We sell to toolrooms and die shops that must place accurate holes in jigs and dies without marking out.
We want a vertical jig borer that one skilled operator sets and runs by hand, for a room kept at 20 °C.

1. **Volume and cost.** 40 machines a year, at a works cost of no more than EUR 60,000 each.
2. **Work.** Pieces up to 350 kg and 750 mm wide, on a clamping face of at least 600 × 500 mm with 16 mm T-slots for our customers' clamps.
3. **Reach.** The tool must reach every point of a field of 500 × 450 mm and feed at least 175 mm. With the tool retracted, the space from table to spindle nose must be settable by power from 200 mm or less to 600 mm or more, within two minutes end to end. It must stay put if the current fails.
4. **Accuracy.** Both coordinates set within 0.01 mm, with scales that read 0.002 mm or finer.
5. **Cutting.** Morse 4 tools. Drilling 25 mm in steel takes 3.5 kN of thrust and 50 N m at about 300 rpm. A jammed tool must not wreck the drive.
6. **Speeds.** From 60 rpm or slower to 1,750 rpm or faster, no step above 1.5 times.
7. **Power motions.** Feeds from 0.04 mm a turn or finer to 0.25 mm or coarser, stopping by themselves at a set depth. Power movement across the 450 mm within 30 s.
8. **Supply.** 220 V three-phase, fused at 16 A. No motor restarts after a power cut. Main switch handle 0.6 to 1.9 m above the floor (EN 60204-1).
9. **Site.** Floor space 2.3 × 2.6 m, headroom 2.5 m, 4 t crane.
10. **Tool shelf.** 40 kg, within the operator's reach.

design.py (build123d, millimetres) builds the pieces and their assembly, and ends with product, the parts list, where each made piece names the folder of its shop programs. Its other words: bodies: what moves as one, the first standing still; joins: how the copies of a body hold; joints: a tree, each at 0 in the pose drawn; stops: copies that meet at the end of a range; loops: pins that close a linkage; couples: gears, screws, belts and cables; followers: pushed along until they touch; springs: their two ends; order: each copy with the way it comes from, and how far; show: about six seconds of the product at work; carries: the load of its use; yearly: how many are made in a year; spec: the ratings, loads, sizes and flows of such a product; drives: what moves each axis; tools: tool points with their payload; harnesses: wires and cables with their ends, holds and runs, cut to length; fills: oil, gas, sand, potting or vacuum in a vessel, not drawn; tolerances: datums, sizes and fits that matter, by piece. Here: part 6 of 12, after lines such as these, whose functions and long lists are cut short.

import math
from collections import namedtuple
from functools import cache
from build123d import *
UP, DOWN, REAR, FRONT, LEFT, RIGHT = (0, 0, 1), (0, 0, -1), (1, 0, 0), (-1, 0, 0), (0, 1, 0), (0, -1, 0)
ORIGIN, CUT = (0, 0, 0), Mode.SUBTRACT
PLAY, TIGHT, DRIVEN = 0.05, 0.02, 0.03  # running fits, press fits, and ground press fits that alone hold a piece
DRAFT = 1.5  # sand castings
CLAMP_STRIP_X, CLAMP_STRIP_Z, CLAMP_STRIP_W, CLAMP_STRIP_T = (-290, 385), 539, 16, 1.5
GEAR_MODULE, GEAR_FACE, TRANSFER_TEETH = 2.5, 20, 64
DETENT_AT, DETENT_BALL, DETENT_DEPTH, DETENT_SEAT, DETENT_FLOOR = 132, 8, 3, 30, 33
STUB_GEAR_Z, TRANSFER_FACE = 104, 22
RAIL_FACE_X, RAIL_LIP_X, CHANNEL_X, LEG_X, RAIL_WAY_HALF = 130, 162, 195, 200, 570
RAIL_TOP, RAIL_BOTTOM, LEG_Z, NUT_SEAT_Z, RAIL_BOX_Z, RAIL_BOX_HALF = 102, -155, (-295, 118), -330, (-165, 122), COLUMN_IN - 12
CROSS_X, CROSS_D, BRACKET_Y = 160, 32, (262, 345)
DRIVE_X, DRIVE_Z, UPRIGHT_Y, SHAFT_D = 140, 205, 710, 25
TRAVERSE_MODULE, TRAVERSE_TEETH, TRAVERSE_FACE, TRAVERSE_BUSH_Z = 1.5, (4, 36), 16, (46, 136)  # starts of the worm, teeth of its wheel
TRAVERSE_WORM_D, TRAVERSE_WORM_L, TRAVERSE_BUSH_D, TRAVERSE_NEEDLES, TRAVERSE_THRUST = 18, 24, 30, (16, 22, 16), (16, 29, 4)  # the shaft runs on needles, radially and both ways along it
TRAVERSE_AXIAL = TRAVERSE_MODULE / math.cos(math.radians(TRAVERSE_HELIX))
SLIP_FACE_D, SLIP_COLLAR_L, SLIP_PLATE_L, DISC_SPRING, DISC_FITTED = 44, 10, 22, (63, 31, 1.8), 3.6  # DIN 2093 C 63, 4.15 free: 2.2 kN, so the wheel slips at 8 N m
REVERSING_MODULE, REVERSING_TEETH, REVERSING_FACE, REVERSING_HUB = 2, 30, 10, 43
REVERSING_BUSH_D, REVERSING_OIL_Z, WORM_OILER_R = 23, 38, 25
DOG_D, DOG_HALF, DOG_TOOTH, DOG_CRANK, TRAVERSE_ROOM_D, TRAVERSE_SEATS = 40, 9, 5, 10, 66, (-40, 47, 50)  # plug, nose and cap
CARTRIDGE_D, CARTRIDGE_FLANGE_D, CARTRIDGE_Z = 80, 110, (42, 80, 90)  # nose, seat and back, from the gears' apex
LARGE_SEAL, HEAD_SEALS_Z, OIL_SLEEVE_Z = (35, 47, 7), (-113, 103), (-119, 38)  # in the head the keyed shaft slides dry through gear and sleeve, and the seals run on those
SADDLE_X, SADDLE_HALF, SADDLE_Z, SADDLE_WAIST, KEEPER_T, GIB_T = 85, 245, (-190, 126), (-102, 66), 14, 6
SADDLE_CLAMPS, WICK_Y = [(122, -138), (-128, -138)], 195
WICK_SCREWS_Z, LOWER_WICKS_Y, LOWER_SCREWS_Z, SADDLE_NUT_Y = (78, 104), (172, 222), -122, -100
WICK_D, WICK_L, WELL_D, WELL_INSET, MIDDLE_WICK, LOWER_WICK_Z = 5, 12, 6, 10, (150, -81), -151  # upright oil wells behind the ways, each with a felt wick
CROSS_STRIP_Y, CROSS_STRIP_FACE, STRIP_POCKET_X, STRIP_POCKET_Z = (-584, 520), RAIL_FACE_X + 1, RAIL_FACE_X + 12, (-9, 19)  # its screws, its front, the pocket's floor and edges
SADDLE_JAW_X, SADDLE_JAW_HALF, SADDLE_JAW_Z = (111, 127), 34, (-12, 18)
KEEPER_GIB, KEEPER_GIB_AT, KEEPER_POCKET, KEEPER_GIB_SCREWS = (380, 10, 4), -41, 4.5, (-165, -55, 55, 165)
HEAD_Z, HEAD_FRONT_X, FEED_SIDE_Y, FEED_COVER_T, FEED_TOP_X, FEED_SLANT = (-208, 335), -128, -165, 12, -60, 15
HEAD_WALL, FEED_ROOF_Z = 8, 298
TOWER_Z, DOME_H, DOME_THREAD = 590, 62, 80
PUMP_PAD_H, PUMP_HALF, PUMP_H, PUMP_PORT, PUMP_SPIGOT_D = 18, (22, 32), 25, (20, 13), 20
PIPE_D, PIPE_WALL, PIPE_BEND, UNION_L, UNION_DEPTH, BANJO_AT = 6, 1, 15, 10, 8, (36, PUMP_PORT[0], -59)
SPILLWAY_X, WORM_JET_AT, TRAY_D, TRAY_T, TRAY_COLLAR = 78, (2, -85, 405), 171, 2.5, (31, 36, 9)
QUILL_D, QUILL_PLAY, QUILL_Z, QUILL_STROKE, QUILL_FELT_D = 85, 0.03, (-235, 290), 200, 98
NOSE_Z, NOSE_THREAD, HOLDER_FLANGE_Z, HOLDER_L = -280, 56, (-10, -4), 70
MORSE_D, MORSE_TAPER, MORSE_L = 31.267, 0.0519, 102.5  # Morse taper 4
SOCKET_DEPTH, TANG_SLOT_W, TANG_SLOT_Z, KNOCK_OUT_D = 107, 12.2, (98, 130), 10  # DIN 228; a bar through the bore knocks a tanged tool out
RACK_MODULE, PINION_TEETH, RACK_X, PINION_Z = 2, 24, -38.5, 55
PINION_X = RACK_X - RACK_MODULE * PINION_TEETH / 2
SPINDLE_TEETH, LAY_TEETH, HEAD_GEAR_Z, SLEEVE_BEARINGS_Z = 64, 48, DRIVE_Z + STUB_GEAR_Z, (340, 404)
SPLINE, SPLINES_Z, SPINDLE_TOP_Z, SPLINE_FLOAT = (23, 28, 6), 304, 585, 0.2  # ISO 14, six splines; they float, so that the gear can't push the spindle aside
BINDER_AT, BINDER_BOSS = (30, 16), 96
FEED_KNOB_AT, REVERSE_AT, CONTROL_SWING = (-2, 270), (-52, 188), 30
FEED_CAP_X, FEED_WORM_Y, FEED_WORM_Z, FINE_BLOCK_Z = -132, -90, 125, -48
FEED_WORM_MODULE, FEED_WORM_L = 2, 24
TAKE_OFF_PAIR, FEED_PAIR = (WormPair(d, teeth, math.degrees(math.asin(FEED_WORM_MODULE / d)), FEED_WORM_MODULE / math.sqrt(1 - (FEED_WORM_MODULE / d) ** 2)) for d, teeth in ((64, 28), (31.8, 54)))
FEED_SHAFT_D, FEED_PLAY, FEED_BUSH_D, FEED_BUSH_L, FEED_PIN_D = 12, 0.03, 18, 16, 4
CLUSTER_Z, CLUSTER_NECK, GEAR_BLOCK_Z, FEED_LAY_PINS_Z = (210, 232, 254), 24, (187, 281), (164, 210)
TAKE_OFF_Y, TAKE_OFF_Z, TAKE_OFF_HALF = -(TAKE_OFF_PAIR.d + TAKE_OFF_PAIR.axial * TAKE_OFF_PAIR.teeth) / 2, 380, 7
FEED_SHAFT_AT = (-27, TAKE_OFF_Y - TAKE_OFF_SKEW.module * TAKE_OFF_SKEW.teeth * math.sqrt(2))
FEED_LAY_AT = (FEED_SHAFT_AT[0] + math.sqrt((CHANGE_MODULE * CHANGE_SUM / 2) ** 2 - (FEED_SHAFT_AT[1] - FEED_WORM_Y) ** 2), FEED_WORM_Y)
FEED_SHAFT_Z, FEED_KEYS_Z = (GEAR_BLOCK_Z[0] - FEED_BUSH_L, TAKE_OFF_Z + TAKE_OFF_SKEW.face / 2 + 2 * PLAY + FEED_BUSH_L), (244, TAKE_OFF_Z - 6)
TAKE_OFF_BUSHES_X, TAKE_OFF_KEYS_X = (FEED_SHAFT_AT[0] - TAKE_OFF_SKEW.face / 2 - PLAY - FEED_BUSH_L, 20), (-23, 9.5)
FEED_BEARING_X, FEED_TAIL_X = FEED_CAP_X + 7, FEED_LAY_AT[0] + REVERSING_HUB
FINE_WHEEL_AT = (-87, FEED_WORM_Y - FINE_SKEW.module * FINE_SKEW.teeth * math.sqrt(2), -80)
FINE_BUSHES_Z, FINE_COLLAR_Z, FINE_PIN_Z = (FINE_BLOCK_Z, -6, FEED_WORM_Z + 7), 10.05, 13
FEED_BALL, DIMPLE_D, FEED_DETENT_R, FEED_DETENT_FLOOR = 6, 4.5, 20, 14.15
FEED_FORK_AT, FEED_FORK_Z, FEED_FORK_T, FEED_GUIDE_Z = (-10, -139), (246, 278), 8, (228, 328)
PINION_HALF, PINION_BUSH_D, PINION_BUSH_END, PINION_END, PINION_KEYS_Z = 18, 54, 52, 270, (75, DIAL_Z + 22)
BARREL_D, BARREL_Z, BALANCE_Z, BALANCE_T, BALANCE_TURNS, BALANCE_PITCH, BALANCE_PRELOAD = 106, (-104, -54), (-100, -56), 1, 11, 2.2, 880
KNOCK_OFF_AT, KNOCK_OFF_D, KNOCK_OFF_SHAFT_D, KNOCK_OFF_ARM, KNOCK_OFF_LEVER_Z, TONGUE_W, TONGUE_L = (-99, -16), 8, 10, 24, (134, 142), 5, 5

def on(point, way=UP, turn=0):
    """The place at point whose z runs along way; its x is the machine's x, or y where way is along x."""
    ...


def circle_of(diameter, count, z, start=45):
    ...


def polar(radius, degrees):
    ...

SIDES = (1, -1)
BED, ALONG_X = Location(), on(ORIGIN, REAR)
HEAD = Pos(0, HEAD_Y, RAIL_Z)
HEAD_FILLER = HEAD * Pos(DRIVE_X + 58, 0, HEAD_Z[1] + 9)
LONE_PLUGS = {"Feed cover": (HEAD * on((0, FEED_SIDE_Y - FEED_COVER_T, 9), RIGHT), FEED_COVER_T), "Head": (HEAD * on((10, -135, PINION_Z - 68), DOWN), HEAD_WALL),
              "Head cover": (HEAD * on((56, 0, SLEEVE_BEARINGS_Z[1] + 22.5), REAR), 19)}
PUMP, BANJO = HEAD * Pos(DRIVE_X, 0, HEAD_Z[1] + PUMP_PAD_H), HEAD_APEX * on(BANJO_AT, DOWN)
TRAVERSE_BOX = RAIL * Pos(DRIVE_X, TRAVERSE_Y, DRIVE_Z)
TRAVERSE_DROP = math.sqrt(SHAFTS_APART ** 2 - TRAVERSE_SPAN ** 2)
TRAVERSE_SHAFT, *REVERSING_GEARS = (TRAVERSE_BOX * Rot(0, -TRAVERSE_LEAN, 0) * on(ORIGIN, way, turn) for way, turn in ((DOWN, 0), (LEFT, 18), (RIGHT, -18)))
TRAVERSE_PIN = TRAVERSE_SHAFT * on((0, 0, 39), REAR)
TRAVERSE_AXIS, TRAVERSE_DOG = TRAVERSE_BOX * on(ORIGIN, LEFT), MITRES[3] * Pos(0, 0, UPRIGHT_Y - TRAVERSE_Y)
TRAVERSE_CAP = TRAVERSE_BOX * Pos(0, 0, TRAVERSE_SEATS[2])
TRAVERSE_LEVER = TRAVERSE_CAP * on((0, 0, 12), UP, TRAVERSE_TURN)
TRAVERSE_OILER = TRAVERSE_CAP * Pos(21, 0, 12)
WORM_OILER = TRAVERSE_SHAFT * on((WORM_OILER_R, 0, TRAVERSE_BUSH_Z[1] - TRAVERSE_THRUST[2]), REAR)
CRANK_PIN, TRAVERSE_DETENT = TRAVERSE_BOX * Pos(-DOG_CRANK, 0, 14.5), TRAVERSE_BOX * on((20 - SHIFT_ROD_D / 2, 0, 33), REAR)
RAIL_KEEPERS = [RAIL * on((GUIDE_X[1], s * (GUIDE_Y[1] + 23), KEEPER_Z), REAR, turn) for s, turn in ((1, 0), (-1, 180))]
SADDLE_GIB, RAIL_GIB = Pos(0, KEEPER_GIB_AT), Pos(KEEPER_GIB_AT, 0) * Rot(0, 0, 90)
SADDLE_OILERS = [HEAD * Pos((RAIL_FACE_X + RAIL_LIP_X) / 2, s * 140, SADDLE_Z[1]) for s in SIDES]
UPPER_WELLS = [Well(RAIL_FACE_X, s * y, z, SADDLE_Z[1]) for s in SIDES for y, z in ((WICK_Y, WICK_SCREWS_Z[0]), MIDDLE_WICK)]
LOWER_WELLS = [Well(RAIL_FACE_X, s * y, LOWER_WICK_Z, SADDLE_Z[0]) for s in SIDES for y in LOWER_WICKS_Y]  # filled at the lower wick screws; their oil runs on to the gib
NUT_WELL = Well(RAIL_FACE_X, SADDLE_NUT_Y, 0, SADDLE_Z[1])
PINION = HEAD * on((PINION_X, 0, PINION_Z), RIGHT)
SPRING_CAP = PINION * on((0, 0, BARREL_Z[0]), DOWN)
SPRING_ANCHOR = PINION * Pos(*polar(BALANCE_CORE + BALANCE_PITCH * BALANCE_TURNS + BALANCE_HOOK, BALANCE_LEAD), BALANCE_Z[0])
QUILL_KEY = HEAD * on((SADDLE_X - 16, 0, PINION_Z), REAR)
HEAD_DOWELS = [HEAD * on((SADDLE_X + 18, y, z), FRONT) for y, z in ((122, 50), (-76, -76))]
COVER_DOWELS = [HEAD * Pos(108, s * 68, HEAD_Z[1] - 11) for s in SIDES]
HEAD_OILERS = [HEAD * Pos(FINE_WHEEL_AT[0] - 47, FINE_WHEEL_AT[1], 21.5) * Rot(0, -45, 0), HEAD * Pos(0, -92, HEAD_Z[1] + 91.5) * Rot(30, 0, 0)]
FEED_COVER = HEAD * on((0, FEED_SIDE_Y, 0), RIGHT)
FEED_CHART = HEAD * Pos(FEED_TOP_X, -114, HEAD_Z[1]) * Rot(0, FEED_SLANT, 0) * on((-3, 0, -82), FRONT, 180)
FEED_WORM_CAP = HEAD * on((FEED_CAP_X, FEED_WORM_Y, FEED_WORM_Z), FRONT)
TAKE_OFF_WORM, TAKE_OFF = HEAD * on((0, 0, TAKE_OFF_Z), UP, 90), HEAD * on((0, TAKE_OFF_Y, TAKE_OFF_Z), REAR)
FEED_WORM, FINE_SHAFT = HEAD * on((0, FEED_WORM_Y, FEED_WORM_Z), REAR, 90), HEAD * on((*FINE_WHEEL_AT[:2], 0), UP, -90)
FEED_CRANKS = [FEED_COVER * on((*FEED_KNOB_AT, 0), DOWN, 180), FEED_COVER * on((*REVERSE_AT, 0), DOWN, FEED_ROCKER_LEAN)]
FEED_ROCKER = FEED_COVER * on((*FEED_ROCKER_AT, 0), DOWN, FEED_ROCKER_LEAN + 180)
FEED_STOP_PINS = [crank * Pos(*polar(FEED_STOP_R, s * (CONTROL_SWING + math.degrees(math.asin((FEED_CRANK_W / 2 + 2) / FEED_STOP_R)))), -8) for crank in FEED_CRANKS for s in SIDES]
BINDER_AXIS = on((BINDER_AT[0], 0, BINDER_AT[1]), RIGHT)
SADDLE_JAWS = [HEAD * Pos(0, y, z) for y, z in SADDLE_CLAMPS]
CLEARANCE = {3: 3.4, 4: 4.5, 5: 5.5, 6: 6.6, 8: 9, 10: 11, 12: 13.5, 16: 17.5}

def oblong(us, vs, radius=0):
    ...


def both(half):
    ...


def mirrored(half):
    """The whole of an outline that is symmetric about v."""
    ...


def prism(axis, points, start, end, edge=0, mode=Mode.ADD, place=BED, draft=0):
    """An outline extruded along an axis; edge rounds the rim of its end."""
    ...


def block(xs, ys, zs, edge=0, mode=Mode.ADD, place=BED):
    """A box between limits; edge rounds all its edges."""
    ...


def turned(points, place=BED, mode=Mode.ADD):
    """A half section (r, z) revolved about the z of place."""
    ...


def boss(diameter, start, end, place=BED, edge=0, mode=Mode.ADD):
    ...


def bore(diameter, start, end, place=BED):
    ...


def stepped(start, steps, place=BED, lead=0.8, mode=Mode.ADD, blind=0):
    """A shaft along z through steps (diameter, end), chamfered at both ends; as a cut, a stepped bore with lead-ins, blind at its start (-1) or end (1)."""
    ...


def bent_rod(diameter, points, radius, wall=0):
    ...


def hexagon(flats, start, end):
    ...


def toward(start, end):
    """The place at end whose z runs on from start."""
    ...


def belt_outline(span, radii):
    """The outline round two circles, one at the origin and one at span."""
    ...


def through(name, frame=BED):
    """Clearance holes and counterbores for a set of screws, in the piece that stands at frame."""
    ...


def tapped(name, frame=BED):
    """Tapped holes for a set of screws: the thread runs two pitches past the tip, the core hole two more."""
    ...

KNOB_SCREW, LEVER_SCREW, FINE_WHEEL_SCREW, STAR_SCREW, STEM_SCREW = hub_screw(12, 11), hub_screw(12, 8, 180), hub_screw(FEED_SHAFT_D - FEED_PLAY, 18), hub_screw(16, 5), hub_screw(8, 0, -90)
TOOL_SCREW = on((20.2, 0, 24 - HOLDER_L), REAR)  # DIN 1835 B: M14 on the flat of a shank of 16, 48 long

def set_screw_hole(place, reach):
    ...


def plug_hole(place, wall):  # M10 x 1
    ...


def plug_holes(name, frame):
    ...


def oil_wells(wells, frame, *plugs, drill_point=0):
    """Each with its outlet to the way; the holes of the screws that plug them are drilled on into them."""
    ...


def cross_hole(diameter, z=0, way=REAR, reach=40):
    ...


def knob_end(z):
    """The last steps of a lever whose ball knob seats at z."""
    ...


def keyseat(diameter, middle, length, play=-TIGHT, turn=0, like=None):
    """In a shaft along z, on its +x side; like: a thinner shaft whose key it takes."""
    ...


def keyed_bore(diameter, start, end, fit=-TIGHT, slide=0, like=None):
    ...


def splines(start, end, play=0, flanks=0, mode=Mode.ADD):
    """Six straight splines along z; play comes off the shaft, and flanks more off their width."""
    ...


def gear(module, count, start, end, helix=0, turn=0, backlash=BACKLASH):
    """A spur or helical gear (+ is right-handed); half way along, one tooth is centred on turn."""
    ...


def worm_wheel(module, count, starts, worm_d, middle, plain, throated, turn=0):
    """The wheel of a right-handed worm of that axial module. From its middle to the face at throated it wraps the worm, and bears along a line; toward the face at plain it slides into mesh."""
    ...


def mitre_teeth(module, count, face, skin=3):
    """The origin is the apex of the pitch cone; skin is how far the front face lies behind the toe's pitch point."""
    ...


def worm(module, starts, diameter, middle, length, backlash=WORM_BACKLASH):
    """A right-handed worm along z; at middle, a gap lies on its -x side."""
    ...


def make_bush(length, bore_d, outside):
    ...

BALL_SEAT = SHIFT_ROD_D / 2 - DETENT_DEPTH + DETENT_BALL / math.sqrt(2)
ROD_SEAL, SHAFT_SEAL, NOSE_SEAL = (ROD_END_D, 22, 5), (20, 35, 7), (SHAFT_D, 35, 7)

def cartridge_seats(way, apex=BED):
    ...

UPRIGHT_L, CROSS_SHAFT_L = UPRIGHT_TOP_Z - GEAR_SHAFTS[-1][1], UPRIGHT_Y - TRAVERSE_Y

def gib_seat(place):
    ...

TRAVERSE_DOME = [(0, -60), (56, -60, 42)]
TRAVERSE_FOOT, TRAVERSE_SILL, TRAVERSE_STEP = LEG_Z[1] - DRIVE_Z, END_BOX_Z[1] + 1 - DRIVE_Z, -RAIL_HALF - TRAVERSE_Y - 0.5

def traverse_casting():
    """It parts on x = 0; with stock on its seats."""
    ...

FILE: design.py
def make_traverse_box():
    (plug, nose, cap), axis, detent = TRAVERSE_SEATS, on(ORIGIN, LEFT), TRAVERSE_BOX.inverse() * TRAVERSE_DETENT
    with BuildPart() as box:
        add(traverse_casting())
        block(both(100), (TRAVERSE_STEP, 110), (TRAVERSE_SILL - 5, TRAVERSE_FOOT), mode=CUT)
        split(bisect_by=Plane.XY.offset(TRAVERSE_SILL))
        bore(80, cap, cap + 10)
        bore(44, 0, cap)
        bore(90, nose, 70, axis)
        bore(TRAVERSE_ROOM_D, plug, nose, axis)
        bore(TRAVERSE_ROOM_D + 2, -60, plug, axis)
        bore(TRAVERSE_BUSH_D, TRAVERSE_BUSH_Z[0], TRAVERSE_DROP, TRAVERSE_BOX.inverse() * TRAVERSE_SHAFT)
        for place, steps in ((detent, ((14, 0), (22, DETENT_SEAT))), (TRAVERSE_BOX.inverse() * TRAVERSE_PIN, ((8, 0), (12, 40))),
                             (TRAVERSE_BOX.inverse() * WORM_OILER, ((8, -WORM_OILER_R), (12, 0)))):
            for d, start in steps:
                bore(d, start, 60, place)
        through("Traverse box screw", TRAVERSE_BOX)
        tapped("Traverse cap screw", TRAVERSE_BOX)
        tapped("Traverse nose screw", TRAVERSE_BOX)
    return box.part


def make_traverse_nose():
    seat, back = TRAVERSE_SEATS[1], REVERSING_HUB + 14
    with BuildPart() as nose:
        stepped(REVERSING_HUB - 1, [(TRAVERSE_ROOM_D - PLAY, seat + 1)])
        boss(88, seat, back + 8, edge=4)
        stepped(REVERSING_HUB - 1, [(47, back), (40, back + 1), (NOSE_SEAL[1], back + 8)], mode=CUT)
        through("Traverse nose screw", TRAVERSE_AXIS)
    return nose.part


def make_traverse_plug():
    with BuildPart() as plug:
        turned([*TRAVERSE_DOME, (56, 0), (0, 0)])
        stepped(-65, [(TRAVERSE_ROOM_D + 2 + 4 * TIGHT, TRAVERSE_SEATS[0])], mode=Mode.INTERSECT)
        bore(50, -50, 0)
    return plug.part


def make_cross_shaft():
    """From the apex of the gear that drives it; its long keyway is open at that end, and a second one balances it."""
    inner, outer = CROSS_SHAFT_L - REVERSING_HUB, CROSS_SHAFT_L + REVERSING_HUB
    with BuildPart() as shaft:
        stepped(30, [(SHAFT_D, inner - 14), (20, inner), (20 - PLAY, outer), (19, outer + 1.3), (20 - PLAY, outer + 4)])
        for turn in (0, 180):
            keyseat(SHAFT_D, (inner - 120) / 2, inner - 120, PLAY, turn)
        keyseat(20, CROSS_SHAFT_L, 25)
    return shaft.part


def dog_teeth(start, end, turn=0):
    """Two teeth: a tongue across the bore."""
    with BuildSketch(Plane.XY.offset(start)) as section:
        Rectangle(DOG_D, 10, rotation=turn)
        Circle(DOG_D / 2 - 2, mode=Mode.INTERSECT)
    extrude(section.sketch, amount=end - start)


def make_traverse_dog():
    reach = DOG_HALF + DOG_TOOTH
    with BuildPart() as dog:
        boss(DOG_D, *both(DOG_HALF))
        dog_teeth(*both(reach), 90)
        turned(oblong((DOG_D / 2 - 5, DOG_D), both(3 + PLAY)), mode=CUT)
        keyed_bore(20, *both(reach), 0, PLAY)
    return dog.part


def make_reversing_gear():
    tips = DOG_HALF + DOG_TOOTH + 1
    with BuildPart() as wheel:
        front = mitre_teeth(REVERSING_MODULE, REVERSING_TEETH, REVERSING_FACE, 2)
        boss(DOG_D - 4, tips + DOG_TOOTH, front)
        dog_teeth(tips, tips + DOG_TOOTH)
        boss(28, front, REVERSING_HUB - PLAY)
        bore(REVERSING_BUSH_D, tips, REVERSING_HUB)
        cross_hole(3, REVERSING_OIL_Z)
    return wheel.part


def make_reversing_bush():
    start = DOG_HALF + 2 * DOG_TOOTH + 1
    with BuildPart() as bush:
        add(Pos(0, 0, start) * make_bush(REVERSING_HUB - PLAY - start, 20, REVERSING_BUSH_D))
        cross_hole(3, REVERSING_OIL_Z)
    return bush.part


def make_traverse_mitre():
    with BuildPart() as wheel:
        front = mitre_teeth(REVERSING_MODULE, REVERSING_TEETH, REVERSING_FACE, 2)
        boss(30, front, TRAVERSE_BUSH_Z[0] - 2 * PLAY)
        bore(16, front, TRAVERSE_BUSH_Z[0])
        bore(5, -20, 20, TRAVERSE_SHAFT.inverse() * TRAVERSE_PIN)
    return wheel.part


def make_traverse_shaft():
    with BuildPart() as shaft:
        worm(TRAVERSE_AXIAL, TRAVERSE_TEETH[0], TRAVERSE_WORM_D, TRAVERSE_DROP, TRAVERSE_WORM_L)
        stepped(25, [(16 - PLAY, TRAVERSE_BUSH_Z[1] + 2 * PLAY), (27, TRAVERSE_BUSH_Z[1] + 5), (20, TRAVERSE_DROP - TRAVERSE_WORM_L / 2 - 12), (13.5, TRAVERSE_DROP)])
        bore(5, -20, 20, TRAVERSE_SHAFT.inverse() * TRAVERSE_PIN)
    return shaft.part


def make_traverse_bush():
    """It holds a needle bearing in each end, and a thrust bearing runs on each face."""
    (d, outside, width), start, end = TRAVERSE_NEEDLES, TRAVERSE_BUSH_Z[0] + TRAVERSE_THRUST[2], TRAVERSE_BUSH_Z[1] - TRAVERSE_THRUST[2]
    with BuildPart() as bush:
        stepped(start, [(TRAVERSE_BUSH_D + 2 * TIGHT, end)], lead=0.6)
        stepped(start, [(outside, start + width), (d + 2, end - width), (outside, end)], lead=0.3, mode=CUT)
    return bush.part


def make_traverse_wheel():
    """It is loose on the cross screw, and pinched between the slip collar and the slip plate."""
    with BuildPart() as wheel:
        worm_wheel(TRAVERSE_AXIAL, *TRAVERSE_TEETH[::-1], TRAVERSE_WORM_D, 0, *both(TRAVERSE_FACE / 2))
        stepped(-TRAVERSE_FACE / 2, [(30 + PLAY, TRAVERSE_FACE / 2)], lead=0.5, mode=CUT)
    return wheel.part


def make_slip_collar():
    with BuildPart() as collar:
        stepped(0, [(SLIP_FACE_D, SLIP_COLLAR_L)], lead=0.5)
        stepped(0, [(30 - 2 * TIGHT, SLIP_COLLAR_L)], lead=0.3, mode=CUT)
    return collar.part


def make_slip_plate():
    with BuildPart() as plate:
        stepped(0, [(SLIP_FACE_D, SLIP_PLATE_L)], lead=0.5)
        keyed_bore(30, 0, SLIP_PLATE_L, PLAY, PLAY)
    return plate.part


def stop_pin_holes(control):
    for s in SIDES:
        bore(4, -13, -3.5, control * Pos(*polar(STOP_PIN_R, s * STOP_PIN_ANGLE)))


def make_traverse_cap():
    with BuildPart() as cap:
        boss(74, 0, 12, edge=3)
        bore(14, 0, 12)
        bore(8, -12, 0, TRAVERSE_CAP.inverse() * TRAVERSE_OILER)
        stop_pin_holes((TRAVERSE_CAP).inverse() * TRAVERSE_LEVER)
        through("Traverse cap screw", TRAVERSE_CAP)
    return cap.part


CONTROL_LEVER_L, STOP_PIN_R = 51, 15
STOP_PIN_ANGLE = CONTROL_SWING + math.degrees(math.asin(6 / STOP_PIN_R))
CONTROL_STEM = on((15, 0, 9), REAR)


def make_traverse_spindle():
    """Its disc carries the dog's crank pin, and has a notch for each way and one for off; the finger on its collar swings between two pins."""
    ball = TRAVERSE_LEVER.inverse() * TRAVERSE_DETENT * Pos(0, 0, BALL_SEAT + 0.1)
    with BuildPart() as spindle:
        with BuildSketch(Plane.XY.offset(-21)) as collar:
            Circle(11)
            SlotCenterPoint((STOP_PIN_R / 2, 0), (STOP_PIN_R, 0), 8)
            fillet(collar.vertices().filter_by_position(Axis.X, 10, 11), 4.5)
        extrude(amount=9 - PLAY)
        stepped(-21, [(14 - PLAY, 0.1), (12 + TIGHT, 18.1)])
        boss(40, -38, -21)
        for turn in (-CONTROL_SWING, 0, CONTROL_SWING):
            bore(DETENT_BALL + 0.2, -10, 10, Rot(0, 0, turn) * Pos(ball.position))
        bore(6, 0, 20, TRAVERSE_LEVER.inverse() * CRANK_PIN)
    return spindle.part


def make_control_hub():
    with BuildPart() as hub:
        boss(30, 0, 18, edge=3)
        bore(12, 0, 18)
        bore(8, -12, 0, CONTROL_STEM)
        set_screw_hole(LEVER_SCREW, 3)
    return hub.part


CLAMP_GAP, PAD_T = 0.25, 3
RAIL_CLAMP_ARM = [(0, 0, 66), (168, 0, 156)]


def make_clamp_screw(d, length, hub, hub_l, arm=None, arm_d=10, pad=0):
    """The origin is where its tip, or the pad in it, bears when it is tight; arm is the line of its lever."""
    neck = round(0.8 * d)
    with BuildPart() as screw:
        stepped(CLAMP_GAP + pad, [(d - 4, 5), (d, length - d / 4), (neck - 0.5, length), (hub, length + hub_l)])
        if arm:
            bore(arm_d, -hub, 0, toward(*arm[::-1]))
        if pad:
            bore(6, 0, pad + 12)
    return screw.part


def make_clamp_pad():
    with BuildPart() as pad:
        stepped(CLAMP_GAP, [(12, CLAMP_GAP + PAD_T), (6 + TIGHT, PAD_T + 8)], lead=0.4)
    return pad.part


def make_clamp_lever(arm, diameter, knob=True):
    length = math.dist(*arm)
    with BuildPart() as lever:
        stepped(-length, [(diameter + DRIVEN, 0), *knob_end(0) * knob])
    return lever.part


def make_star_knob():
    with BuildPart() as knob:
        prism("z", [(*polar(r, 36 * k), radius) for k, (r, radius) in enumerate([(52, 4), (15, 6)] * 5)], 10, 22, edge=2)
        boss(28, 0, 25, edge=3)
        bore(16 - TIGHT, 0, 16)
        set_screw_hole(STAR_SCREW, 3)
    return knob.part


# ---------------------------------------------------------------- saddle and head

GIB_HALF, GIB_SCREWS_Y = 225, (-150, 0, 150)
GIB_POCKET = oblong(both(GIB_HALF + 0.3), (RAIL_BOTTOM - GIB_T - 0.5, RAIL_BOTTOM + 10), 5)
GIB_SCREWS = [HEAD * on(((RAIL_FACE_X + RAIL_LIP_X) / 2, y, RAIL_BOTTOM - GIB_T - 16), DOWN) for y in GIB_SCREWS_Y]
JAW_POCKETS = [oblong((y - SADDLE_JAW_HALF - 0.5, y + SADDLE_JAW_HALF + 0.5), (z + SADDLE_JAW_Z[0] - 0.5, z + SADDLE_JAW_Z[1] + 0.5), 6) for y, z in SADDLE_CLAMPS]
JAW_ANVIL_X = CROSS_STRIP_FACE + CLAMP_STRIP_T + PLAY


def saddle_casting():
    low, high = SADDLE_Z
    with BuildPart() as saddle:
        prism("x", mirrored([(SADDLE_HALF, low, 10), (SADDLE_HALF, SADDLE_WAIST[0], 8), (162, -94, 14), (162, 46, 14), (SADDLE_HALF, SADDLE_WAIST[1], 8), (SADDLE_HALF, high, 10)]), RAIL_FACE_X - PLAY, SADDLE_X, edge=6)
        block((RAIL_FACE_X - 5, RAIL_LIP_X), both(SADDLE_HALF - 5), (RAIL_TOP + PLAY, high))
        block((RAIL_FACE_X - 5, RAIL_LIP_X), both(SADDLE_HALF - 5), (low, RAIL_BOTTOM - 1))
        for s in SIDES:
            prism("x", oblong((s * WICK_Y - 14, s * WICK_Y + 14), (64, 118), 14), SADDLE_X + 2, SADDLE_X - 6, edge=2)  # pads over the oil wicks
        for y, z in SADDLE_CLAMPS:
            boss(34, SADDLE_X + 2, SADDLE_X - 18, on((0, y, z), REAR), edge=4)
    return saddle.part


def make_saddle():
    way = (RAIL_FACE_X + RAIL_LIP_X) / 2
    with BuildPart() as saddle:
        add(saddle_casting())
        prism("x", GIB_POCKET, RAIL_FACE_X - PLAY, RAIL_LIP_X, mode=CUT)
        for y, z in SADDLE_CLAMPS:
            bore(CLEARANCE[12], SADDLE_X - 18, RAIL_FACE_X, on((0, y, z), REAR))
        for pocket in JAW_POCKETS:
            prism("x", pocket, SADDLE_JAW_X[0], RAIL_FACE_X, mode=CUT)
        for y in GIB_SCREWS_Y:
            bore(8, SADDLE_Z[0], RAIL_BOTTOM, Pos(way, y))
        for place in SADDLE_OILERS:
            bore(8, RAIL_TOP - SADDLE_Z[1], 0, HEAD.inverse() * place)
        turned([(0, -26), (4.25, -26), (4.25, -20), (5, -20), (5, 0), (0, 0)], Pos(SADDLE_X + 28, 0, SADDLE_Z[1]), CUT)  # for an eye bolt
        for place in HEAD_DOWELS:
            bore(12, -2, 20, HEAD.inverse() * place)
        oil_wells([*UPPER_WELLS, *LOWER_WELLS, NUT_WELL], HEAD, "Wick screw", "Lower wick screw", drill_point=0.55)
        through("Saddle nut screw", HEAD)
        for name in ("Saddle keeper screw", "Saddle strip screw", "Head screw", "Index screw", "Wick screw", "Lower wick screw", "Saddle jaw screw"):
            tapped(name, HEAD)
    return saddle.part


SADDLE_KEEPERS = [HEAD * on((RAIL_LIP_X, 0, z), REAR, turn) for z, turn in ((SADDLE_Z[1], 0), (SADDLE_Z[0], 180))]
KEEPER_GIBS = [keeper * SADDLE_GIB for keeper in SADDLE_KEEPERS] + [keeper * RAIL_GIB for keeper in RAIL_KEEPERS]
GIB_NUTS, KEEPER_SCREWS = ([gib * Pos(u, 0, z) for gib in KEEPER_GIBS for u in KEEPER_GIB_SCREWS] for z in (KEEPER_T, KEEPER_GIB[2] - PLAY + 16))


def make_saddle_keeper():
    with BuildPart() as keeper:
        prism("z", oblong(both(SADDLE_HALF - 5), (-48, 0), 3), 0, KEEPER_T)
        gib_seat(SADDLE_GIB)
        through("Saddle keeper screw", SADDLE_KEEPERS[0])
    return keeper.part


def make_saddle_jaw():
    """The clamp screw presses the strip against its hook, so that no force reaches the ways."""
    hook = [(SADDLE_JAW_X[1], SADDLE_JAW_Z[1]), (STRIP_POCKET_X - 1, SADDLE_JAW_Z[1]), (STRIP_POCKET_X - 1, -CLAMP_STRIP_W / 2), (JAW_ANVIL_X, -CLAMP_STRIP_W / 2),
            (JAW_ANVIL_X, CLAMP_STRIP_W / 2 + 1), (SADDLE_JAW_X[1], CLAMP_STRIP_W / 2 + 1)]
    with BuildPart() as jaw:
        prism("x", oblong(both(SADDLE_JAW_HALF), SADDLE_JAW_Z, 6), *SADDLE_JAW_X)
        prism("y", hook, *both(20))
        bore(12, *SADDLE_JAW_X, ALONG_X)
        through("Saddle jaw screw", SADDLE_JAWS[0])
    return jaw.part


def make_gib():
    with BuildPart() as gib:
        prism("x", mirrored([(GIB_HALF, 0, 5), (GIB_HALF, GIB_T - PLAY)]), 0, RAIL_LIP_X - RAIL_FACE_X - PLAY)
    return gib.part


SADDLE_NUT = HEAD * on((CROSS_X, SADDLE_NUT_Y, 0), RIGHT)


def make_saddle_nut():
    with BuildPart() as nut:
        prism("z", [(RAIL_FACE_X - PLAY - CROSS_X, -38), (27, -38, 20), (27, 38, 20), (RAIL_FACE_X - PLAY - CROSS_X, 38)], *both(45))
        stepped(-45, [(CROSS_D, 45)], mode=CUT)
        bore(WICK_D, 0, CROSS_D, on(ORIGIN, FRONT))
        tapped("Saddle nut screw", SADDLE_NUT)
    return nut.part


QUILL_KEY_POCKET, QUILL_KEY_SLOT = oblong(both(30), (PINION_Z - 22, PINION_Z + 22), 8), oblong(both(6), (PINION_Z - 20, PINION_Z + 20), 6)
HEAD_SCREW_SEAT = oblong((SADDLE_X - 44, SADDLE_X - 20), (66, 114), 10)  # of the screw inside the feed box


def feed_box_outline(inset=0, top=HEAD_Z[1], corner=6):
    r, back, lean = 68 - inset, 2.25 * inset, math.tan(math.radians(FEED_SLANT))
    front = FEED_TOP_X + inset - lean * (HEAD_Z[1] - top)
    return [(PINION_X - r, PINION_Z - r, r), (SADDLE_X - back, PINION_Z - r, corner), (SADDLE_X - back, 128 + back, 6), (118 - back, 150 + back, 10), (118 - back, top, 12),
            (front, top, 12), (PINION_X - r, top - (front - PINION_X + r) / lean, r)]


def gear_tower_outline(inset=0):
    return belt_outline((DRIVE_X, 0), (100 - inset, 74 - inset))


def feed_room():
    """The room behind the feed cover, with the ribs and bosses that carry the shafts."""
    (a, _), (b, _), (x, y, _) = FEED_SHAFT_AT, FEED_LAY_AT, FINE_WHEEL_AT
    with BuildPart() as room:
        prism("y", feed_box_outline(HEAD_WALL, FEED_ROOF_Z, 20), FEED_SIDE_Y - 1, -62)
        prism("y", oblong((-58, SADDLE_X - 22), (88, GEAR_BLOCK_Z[1] + 2), 10), -63, -48)
        bore(QUILL_D + 19, 0, HEAD_Z[1])
        bore(36, 55, BINDER_BOSS, BINDER_AXIS)
        bore(64, -25, 0, HEAD.inverse() * FEED_WORM_CAP)
        prism("z", oblong((a - 16, b + 16), (-110, -20), 15), GEAR_BLOCK_Z[0] - FEED_BUSH_L + 2, GEAR_BLOCK_Z[0] - 2, mode=CUT)
        prism("z", oblong((b - 16, b + 16), (FEED_WORM_Y - 16, -20), 15), GEAR_BLOCK_Z[1] + 2, FEED_ROOF_Z, mode=CUT)
        prism("y", oblong((x - 40, x + 15), (FEED_WORM_Z + 9, FEED_WORM_Z + 29), 3), FEED_SIDE_Y - 1, y + 14, mode=CUT)
        block((SADDLE_X - 23, SADDLE_X), (-134, -108), (78, 102), mode=CUT)
        prism("y", oblong((-31, -13), (-20, 5), 8), FEED_SIDE_Y - 1, -135, mode=CUT)
    return room.part


def head_cores():
    """The front rib is hollow for the depth bar and the knock-off, the tower for the mitre gears, and the back is relieved."""
    (low, high), apex = HEAD_Z, Pos(DRIVE_X, 0, DRIVE_Z)
    with BuildPart() as cores:
        prism("z", gear_tower_outline(12), 272, 158, edge=14)
        block((-38, 220), (-36, 100), (low, high), mode=Mode.INTERSECT)
        bore(QUILL_D + 25, low, high)
        for way in (UP, LEFT):
            bore(CARTRIDGE_FLANGE_D, CARTRIDGE_Z[0] + 2, 120, apex * on(ORIGIN, way))
        boss(CARTRIDGE_D + 6, -47, CARTRIDGE_Z[0] + 2, apex)
        for zs in ((low + 16, 18), (92, FEED_ROOF_Z - 4)):
            block((HEAD_FRONT_X + 14, -53), both(32), zs, edge=6)
        prism("x", oblong(both(19), (low + 16, high + 20), 6), HEAD_FRONT_X - 1, HEAD_FRONT_X + 22)
        block((-90, REVERSE_AT[0] + 10), (-34, -21), (REVERSE_AT[1] - 23, REVERSE_AT[1] + 23), edge=2)
        prism("x", oblong(both(10), (87, high + 20), 2), HEAD_FRONT_X, -30)
        for zs in ((-170, -84), (-68, 18)):
            prism("x", oblong(both(44), zs, 14), SADDLE_X + 1, 55, edge=6)
        prism("x", oblong((47, 78), (2, 110), 10), SADDLE_X + 1, 20, edge=8)
    return cores.part


def head_casting():
    (low, high), (x, y, _), apex = HEAD_Z, FINE_WHEEL_AT, Pos(DRIVE_X, 0, DRIVE_Z)
    with BuildPart() as head:
        prism("z", [(HEAD_FRONT_X, -44, 6), (-50, -44, 20), (-25, -58, 40), (SADDLE_X, -58), (SADDLE_X, 58), (-25, 58, 40), (-50, 44, 20), (HEAD_FRONT_X, 44, 6)], high, low, edge=3.5)
        prism("x", [(-92, -186, 10), (90, -186, 10), (98, -110, 40), (150, 96, 20), (150, 124, 10), (-150, 124), (-150, -10), (-92, -30, 20)], SADDLE_X, SADDLE_X - 22)
        prism("z", gear_tower_outline(), high, 146, edge=26)
        prism("y", feed_box_outline(), -40, FEED_SIDE_Y)
        boss(136, -40, BARREL_Z[0], HEAD.inverse() * PINION)
        prism("y", oblong((PINION_X, SADDLE_X - 10), (-8, 120), 10), 40, 86, edge=8)
        boss(76, -40, 0, HEAD.inverse() * FEED_WORM_CAP)
        boss(64, 50, 120, apex * on(ORIGIN, RIGHT), edge=6)
        boss(CARTRIDGE_FLANGE_D, 40, CARTRIDGE_Z[1], apex * on(ORIGIN, LEFT))
        prism("z", oblong(both(41), both(53), 8), -10, 0, place=HEAD.inverse() * FEED_CHART)
        prism("z", oblong((x - 31, x + 41), (y - 27, y + 45), 14), 20, FINE_BLOCK_Z, edge=5)
        turned([(0, -30), (14, -30, 6), (14, 14), (17, 16), (17, 26, 3), (0, 26)], Pos(x - 41, y))  # oil cup of the fine feed
        add([feed_room(), head_cores()], mode=CUT)
    return head.part


def make_head():
    (low, high), own, apex = HEAD_Z, HEAD.inverse(), Pos(DRIVE_X, 0, DRIVE_Z)
    with BuildPart() as head:
        add(head_casting())
        # quill, its key and its binder
        stepped(low, [(QUILL_FELT_D, low + 9), (QUILL_D, HEAD_GEAR_Z - 4), (TRAY_D, high)], mode=CUT, blind=1)
        prism("x", QUILL_KEY_POCKET, SADDLE_X - 16, SADDLE_X, mode=CUT)
        prism("x", QUILL_KEY_SLOT, 30, SADDLE_X, mode=CUT)
        stepped(10, [(17.5, 50), (20, BINDER_BOSS)], BINDER_AXIS, mode=CUT, blind=-1)
        # spindle drive
        bore(131, DRIVE_Z + CARTRIDGE_Z[1], high, Pos(DRIVE_X, 0))
        cartridge_seats(LEFT, apex)
        bore(CARTRIDGE_FLANGE_D + 2, CARTRIDGE_Z[1], 110, apex * on(ORIGIN, LEFT))
        for d, start in ((LARGE_SEAL[0] + 2, 0), (LARGE_SEAL[1], -HEAD_SEALS_Z[0])):
            bore(d, start, -FEED_SIDE_Y, apex * on(ORIGIN, RIGHT))
        plug_holes("Head", HEAD)
        for place, wall in (LONE_PLUGS["Head"], (BANJO, 12)):
            plug_hole(own * place, wall)
        bore(8, 60, CARTRIDGE_Z[1], apex * Pos(58, 0))  # the spur gears' oil runs off to the mitres' bath
        # feed
        stepped(BARREL_Z[0], [(BARREL_D, BARREL_Z[1]), (SHAFT_D, -PINION_HALF - PLAY), (PINION_BUSH_D, 62)], own * PINION, mode=CUT)
        bore(8, 0, 55, own * SPRING_ANCHOR)
        stepped(FEED_CAP_X, [(47, FEED_BEARING_X + 14), (38, PINION_X), (25, FEED_TAIL_X + 15)], own * FEED_WORM, mode=CUT, blind=1)
        for centre in (FEED_SHAFT_AT, FEED_LAY_AT):
            bore(FEED_BUSH_D, GEAR_BLOCK_Z[0] - FEED_BUSH_L, high, Pos(*centre))
        bore(10, FEED_ROOF_Z, high, Pos(*FEED_FORK_AT))
        bore(FEED_BUSH_D, FINE_BLOCK_Z, FINE_BUSHES_Z[-1] + FEED_BUSH_L, own * FINE_SHAFT)
        turned([(0, -66), (2.5, -66), (2.5, -10), (4, -10), (4, 0), (6, 0), (6, 12), (0, 12)], own * HEAD_OILERS[0], CUT)
        stepped(low, [(KNOCK_OFF_D + 6, low + 16), (KNOCK_OFF_D, 92)], Pos(*KNOCK_OFF_AT), mode=CUT, blind=1)
        bore(KNOCK_OFF_SHAFT_D, 100, KNOCK_OFF_LEVER_Z[0], own * FEED_CRANKS[1])
        for place in COVER_DOWELS:
            bore(6, -3, 11, own * place)
        # seat on the saddle
        prism("y", HEAD_SCREW_SEAT, FEED_SIDE_Y, -106, mode=CUT)
        for place in HEAD_DOWELS:
            bore(12, 0, 45, own * place)
        turned([(0, -28), (5.125, -28), (5.125, -24), (6, -24), (6, 0), (0, 0)], Pos(70, -125, high), CUT)  # for an eye bolt
        through("Head screw", HEAD)
        for name in ("Head cover screw", "Feed cover screw", "Spring cap screw", "Feed worm cap screw", "Feed chart screw", "Depth guide screw", "Quill key screw", "Cartridge screw", "Cartridge cap screw"):
            tapped(name, HEAD)
    return head.part


def take_off_room():
    with BuildPart() as room:
        prism("z", [(-49, -122, 16), (22, -122, 14), (22, -46, 3), (-12, -46, 3), (-18, -40, 3), (-37, -38, 2), (-37, -72, 3), (-49, -76, 4)], HEAD_Z[1] - 5, TAKE_OFF_Z + 10)
        prism("x", oblong((TAKE_OFF_Y - 53, TAKE_OFF_Y + 33), (TAKE_OFF_Z - 33, TAKE_OFF_Z + 33), 33), -10, 22)
        boss(44, -37, -9, HEAD.inverse() * TAKE_OFF)
    return room.part


PUMP_PAD = oblong((DRIVE_X - PUMP_HALF[0] - 3, DRIVE_X + PUMP_HALF[0] + 3), both(PUMP_HALF[1] + 3), 8)


def head_cover_casting():
    """It parts on its seat, which has stock."""
    seat, foot = HEAD_Z[1], HEAD_Z[1] - 3
    with BuildPart() as cover:
        prism("z", gear_tower_outline(), foot, seat + 9, edge=2, draft=DRAFT)
        turned([(0, foot), (86, foot), (85, seat + 24, 14), (59, seat + 32, 8), (53, TOWER_Z + 3), (0, TOWER_Z + 3)])
        prism("z", oblong((HEAD_FRONT_X, -20), both(44), 9), foot, seat + 45, edge=7, draft=DRAFT)
        prism("z", oblong((-57, 38), (-132, -10), 24), foot, seat + 95, edge=18, draft=DRAFT)
        prism("z", PUMP_PAD, foot, seat + PUMP_PAD_H + 3, draft=DRAFT)
        add(take_off_room(), mode=CUT)
    return cover.part


TOWER_BORES = [(75, SLEEVE_BEARINGS_Z[0] + 16), (70, SLEEVE_BEARINGS_Z[1]), (75, SLEEVE_BEARINGS_Z[1] + 16), (DOME_THREAD - 2, TOWER_Z - 16), (DOME_THREAD, TOWER_Z)]

def make_head_cover():
    with BuildPart() as cover:
        add(head_cover_casting())
        block(both(250), both(150), (HEAD_Z[1], TOWER_Z), mode=Mode.INTERSECT)
        stepped(HEAD_Z[1], TOWER_BORES, mode=CUT)
        bore(FEED_BUSH_D, TAKE_OFF_BUSHES_X[0], 40, HEAD.inverse() * TAKE_OFF)
        bore(FEED_BUSH_D, TAKE_OFF_Z, FEED_SHAFT_Z[1], Pos(*FEED_SHAFT_AT))
        turned([(0, -30), (4, -30), (4, 0), (6, 0), (6, 10), (0, 10)], HEAD.inverse() * HEAD_OILERS[1], CUT)
        plug_hole(HEAD.inverse() * HEAD_FILLER, 9)
        plug_hole(HEAD.inverse() * LONE_PLUGS["Head cover"][0], LONE_PLUGS["Head cover"][1])
        prism("z", PUMP_PAD, HEAD_Z[1] + PUMP_PAD_H, TOWER_Z, mode=CUT)
        bore(PUMP_SPIGOT_D, -PUMP_PAD_H, 0, HEAD.inverse() * PUMP)
        bore(PIPE_D + 0.1, 0, 45, on(WORM_JET_AT, REAR))
        tapped("Oil pump screw", HEAD)
        for place in COVER_DOWELS:
            bore(6, 0, 20, HEAD.inverse() * place)
        through("Head cover screw", HEAD)
    return cover.part


def pipe_union(place):
    """A compression union that stands on place."""
    prism("z", [polar(6.9, 60 * k) for k in range(6)], -2, UNION_L, place=place)
    bore(PIPE_D, UNION_L - UNION_DEPTH, UNION_L, place)


def make_oil_pump():
    with BuildPart() as pump:
        prism("z", oblong(*map(both, PUMP_HALF), 5), 0, PUMP_H)
        boss(PUMP_SPIGOT_D - PLAY, 0, -10)
        for s in SIDES:
            pipe_union(on((PUMP_HALF[0], s * PUMP_PORT[0], PUMP_PORT[1]), REAR))
        bore(KNOCK_OFF_SHAFT_D, -10, 15)
        through("Oil pump screw", PUMP)
    return pump.part


def make_pump_shaft():
    with BuildPart() as shaft:
        boss(KNOCK_OFF_SHAFT_D - PLAY, -PUMP_PAD_H - 0.4, 15 - PLAY)
        tongue(-PUMP_PAD_H - TONGUE_L, -PUMP_PAD_H, PLAY)
    return shaft.part


def make_banjo():
    with BuildPart() as banjo:
        stepped(-8, [(10, 0), (15.5, 13)], lead=0.5)
        hexagon(13, 13, 17)
        pipe_union(on((8, 0, 8), REAR))
        bore(5, -8, 11)
        bore(PIPE_D - 2 * PIPE_WALL, 0, 12, on((0, 0, 8), REAR))
    return banjo.part


PORT_X, BANJO_Z, JET_Z = PUMP_HALF[0] + UNION_L - UNION_DEPTH, DRIVE_Z + BANJO_AT[2] - 8 - HEAD_Z[1] - PUMP_PAD_H, WORM_JET_AT[2] - HEAD_Z[1] - PUMP_PAD_H
OIL_PIPES = {"Suction pipe": [(PORT_X, *PUMP_PORT), (80, *PUMP_PORT), (80, BANJO_AT[1], BANJO_Z), (BANJO_AT[0] + 8 + UNION_L - UNION_DEPTH, BANJO_AT[1], BANJO_Z)],
             "Worm oil pipe": [(PORT_X, -PUMP_PORT[0], PUMP_PORT[1]), (58, -PUMP_PORT[0], PUMP_PORT[1]), (58, WORM_JET_AT[1], PUMP_PORT[1]),
                               (-48, WORM_JET_AT[1], PUMP_PORT[1]), (-87, WORM_JET_AT[1], JET_Z), (WORM_JET_AT[0] - DRIVE_X, WORM_JET_AT[1], JET_Z)]}


def make_oil_pipe(name):
    with BuildPart() as pipe:
        bent_rod(PIPE_D, OIL_PIPES[name], PIPE_BEND, PIPE_WALL)
    return pipe.part


def make_oil_tray():
    """Under the spindle gear it keeps the oil from the quill, and spills toward the layshaft."""
    inner, outer, collar = TRAY_COLLAR
    rim, top = TRAY_D / 2 - PLAY, HEAD_Z[1] - HEAD_GEAR_Z + 3.8
    with BuildPart() as tray:
        turned([(inner / 2, 0), (rim, 0, 0.5), (rim, top), (rim - 2, top), (rim - 2, TRAY_T), (outer / 2, TRAY_T), (outer / 2, collar), (inner / 2, collar)])
        block((SPILLWAY_X, rim + 1), both(rim), (TRAY_T, top), mode=CUT)
    return tray.part


DOME_HANDLE = [(0, 30, 20), (0, 122, 40)]


def make_dome():
    with BuildPart() as dome:
        turned([(0, 0), (53, 0), (47, DOME_H, 40), (0, DOME_H)])
        stepped(-13, [(DOME_THREAD, -4), (DOME_THREAD - 3, 1)])
        bore(60, -13, 36)
        bore(12, -99, -60, toward(*DOME_HANDLE))
    return dome.part


def feed_cover_outline():
    """It stops short of the saddle's pads."""
    drum, (_, floor, _), _, *rest = feed_box_outline()
    return [drum, (SADDLE_X - 10.5, floor, 8), (SADDLE_X - 10.5, 128, 8), *rest]


def feed_cover_casting():
    with BuildPart() as cover:
        prism("z", feed_cover_outline(), 0, FEED_COVER_T, edge=4, draft=DRAFT)
    return cover.part


def make_feed_cover():
    """It is bedded in flange sealant, and closes the feed wheel's oil bath."""
    own = FEED_COVER.inverse()
    with BuildPart() as cover:
        add(feed_cover_casting())
        for centre, d in (((PINION_X, PINION_Z), SHAFT_D), (FEED_KNOB_AT, 14), (REVERSE_AT, 14), (BINDER_AT, 21)):
            bore(d, 0, FEED_COVER_T, Pos(*centre))
        for place in FEED_STOP_PINS:
            bore(4, -0.5, 16, own * place)
        for crank in FEED_CRANKS:
            for turn in (-CONTROL_SWING, 0, CONTROL_SWING):
                bore(DIMPLE_D, -2.5, 0, own * crank * Pos(*polar(FEED_DETENT_R, turn)))
        bore(8, -9, 0, own * FEED_ROCKER)
        plug_hole(own * LONE_PLUGS["Feed cover"][0], FEED_COVER_T)
        through("Feed cover screw", FEED_COVER)
    return cover.part


def make_spring_cap():
    with BuildPart() as cap:
        boss(136, 0, 10, edge=2)
        stepped(-3, [(BARREL_D - 2 * PLAY, 1)])
        through("Spring cap screw", SPRING_CAP)
    return cap.part


def make_feed_worm_cap():
    """Its spigot holds the bearing that takes the worm's thrust."""
    with BuildPart() as cap:
        boss(74, 0, 6, edge=2)
        stepped(FEED_CAP_X - FEED_BEARING_X, [(47 - 2 * PLAY, 1)], lead=0.5)
        bore(40, FEED_CAP_X - FEED_BEARING_X, -1)
        through("Feed worm cap screw", FEED_WORM_CAP)
    return cap.part


# ---------------------------------------------------------------- quill and spindle

NOSE_BEARINGS_Z, TOP_BEARINGS_Z = QUILL_Z[0] + 14, QUILL_Z[1] - 44
RACK_GAPS = [PINION_Z + math.pi * RACK_MODULE * k for k in range(-3, int(QUILL_STROKE / math.pi / RACK_MODULE) + 4)]
RACK_Z = (RACK_GAPS[0] - math.pi * RACK_MODULE / 2, RACK_GAPS[-1] + math.pi * RACK_MODULE / 2)


def make_quill():
    root, tip = RACK_X + 1.25 * RACK_MODULE, RACK_X - RACK_MODULE
    half = lambda x: math.pi * RACK_MODULE / 4 + PLAY + (RACK_X - x) * math.tan(math.radians(20))
    rack = [(x, z + side * half(x)) for z in RACK_GAPS for x, side in ((tip, -1), (root, -1), (root, 1), (tip, 1))]
    with BuildPart() as quill:
        stepped(QUILL_Z[0], [(QUILL_D - QUILL_PLAY, QUILL_Z[1])])
        stepped(QUILL_Z[0], [(72, NOSE_BEARINGS_Z), (68, NOSE_BEARINGS_Z + 30), (60, TOP_BEARINGS_Z - 2), (62, QUILL_Z[1])], mode=CUT)
        prism("y", [(-50, RACK_Z[0]), (tip, RACK_Z[0]), *rack, (tip, RACK_Z[1]), (-50, RACK_Z[1])], *both(30), mode=CUT)
        prism("x", oblong(both(6), (PINION_Z - 20, PINION_Z + 20 + QUILL_STROKE), 6), 38, 45, mode=CUT)
        bore(6, 0, QUILL_D, on((0, 0, TOP_BEARINGS_Z + 33.5), LEFT))  # a key reaches the locknut's set screw
        tapped("Depth arm screw", HEAD)
    return quill.part


def make_quill_key():
    with BuildPart() as key:
        prism("z", oblong(both(29), both(21), 8), 0, 6)
        prism("z", oblong(both(6 - 2 * PLAY), both(20 - TIGHT), 6 - 2 * PLAY), 0, -30.5)
        through("Quill key screw", QUILL_KEY)
    return key.part


def make_binder_plug():
    with BuildPart() as plug:
        turned([(0, 33.05), (3, 33.05), (8.7, 36.95), (8.7, 56), (0, 56)])
    return plug.part


def make_nose_ring():
    top = NOSE_BEARINGS_Z - QUILL_Z[0]
    with BuildPart() as ring:
        stepped(-10, [(80, 0), (69.5, 3), (72, top - 3), (67, top)])
        stepped(-10, [(48.5, top - 4), (60, top)], mode=CUT)
        for centre in circle_of(66, 2, 0):
            bore(5, -10, -5, Pos(centre))
    return ring.part


TANG_SLOT = oblong(both(TANG_SLOT_W / 2), [NOSE_Z + z for z in TANG_SLOT_Z], TANG_SLOT_W / 2)


def make_spindle():
    depth = SOCKET_DEPTH
    with BuildPart() as spindle:
        stepped(NOSE_Z, [(NOSE_THREAD, NOSE_Z + 28), (48, NOSE_BEARINGS_Z), (40, NOSE_BEARINGS_Z + 42), (38, TOP_BEARINGS_Z), (35, TOP_BEARINGS_Z + 38), (SPLINE[0] - SPLINE_FLOAT, SPINDLE_TOP_Z)], lead=1.5)
        splines(SPLINES_Z, SPINDLE_TOP_Z - 5, SPLINE_FLOAT)
        turned([(0, NOSE_Z), (MORSE_D / 2, NOSE_Z), ((MORSE_D - MORSE_TAPER * depth) / 2, NOSE_Z + depth), (0, NOSE_Z + depth)], mode=CUT)  # Morse taper 4
        prism("y", TANG_SLOT, *both(30), mode=CUT)
        bore(KNOCK_OUT_D, NOSE_Z, SPINDLE_TOP_Z)
    return spindle.part


def make_nose_nut():
    """It draws the holder into the taper; the origin is on the spindle's mouth."""
    with BuildPart() as nut:
        stepped(-16, [(72, 32)], lead=1.5)
        stepped(-16, [(45, HOLDER_FLANGE_Z[0]), (NOSE_THREAD, 32)], mode=CUT)
        for way in (FRONT, REAR):
            bore(6, 31, 40, on((0, 0, 10), way))
    return nut.part


def make_tool_holder():
    """The nose nut, run back against a bar through the cross hole, draws it out."""
    mouth, (under, over) = MORSE_D + TIGHT, HOLDER_FLANGE_Z
    with BuildPart() as holder:  # Morse taper 4
        turned([(0, MORSE_L), ((mouth - MORSE_TAPER * MORSE_L) / 2, MORSE_L, 1), ((mouth - MORSE_TAPER * over) / 2, over), (26, over, 1), (26, under), (22, under), (22, -34), (20, -34), (20, -38),
                (22, -38), (22, -HOLDER_L, 2), (0, -HOLDER_L)])
        bore(16, -HOLDER_L, 54 - HOLDER_L)
        cross_hole(6, -21)
        bore(14, -20, 4, TOOL_SCREW)
    return holder.part


def make_spindle_gear():
    top = SLEEVE_BEARINGS_Z[1] + 28
    with BuildPart() as wheel:
        gear(GEAR_MODULE, SPINDLE_TEETH, HEAD_GEAR_Z, HEAD_GEAR_Z + TRANSFER_FACE, turn=180 / SPINDLE_TEETH)
        stepped(HEAD_GEAR_Z + 10, [(53, SLEEVE_BEARINGS_Z[0]), (45, top)])
        splines(HEAD_GEAR_Z, top, mode=CUT)
        bore(30, SPINDLE_TOP_Z - QUILL_STROKE, top)
        bore(TRAY_COLLAR[1] + 4, HEAD_GEAR_Z, HEAD_GEAR_Z + TRAY_COLLAR[2] - 3)
        keyseat(45, TAKE_OFF_Z, 20, turn=90, like=FEED_SHAFT_D)
    return wheel.part


# ---------------------------------------------------------------- quill feed
# A worm on the spindle's sleeve drives three change gears, a reversing dog and the feed worm: 0.033, 0.1 or 0.3 a turn, down or up.
# With the dog out, the fine handwheel turns the worm, 2.8 a turn; with the cone slackened by the capstan nut, the capstan moves the quill, 151 a turn.

def make_take_off_worm():
    half = SLEEVE_BEARINGS_Z[1] - TAKE_OFF_Z
    with BuildPart() as screw:
        worm(TAKE_OFF_PAIR.axial, 1, TAKE_OFF_PAIR.d, 0, FEED_WORM_L)
        stepped(-half, [(58, half)], lead=2)
        keyed_bore(45, -half, half, fit=0, like=FEED_SHAFT_D)
    return screw.part


def make_take_off_wheel():
    with BuildPart() as wheel:
        worm_wheel(TAKE_OFF_PAIR.axial, TAKE_OFF_PAIR.teeth, 1, TAKE_OFF_PAIR.d, 0, *both(TAKE_OFF_HALF))
        boss(26, 0, TAKE_OFF_BUSHES_X[1] - PLAY)
        keyed_bore(FEED_SHAFT_D, -TAKE_OFF_HALF, TAKE_OFF_BUSHES_X[1] - PLAY, fit=0)
    return wheel.part
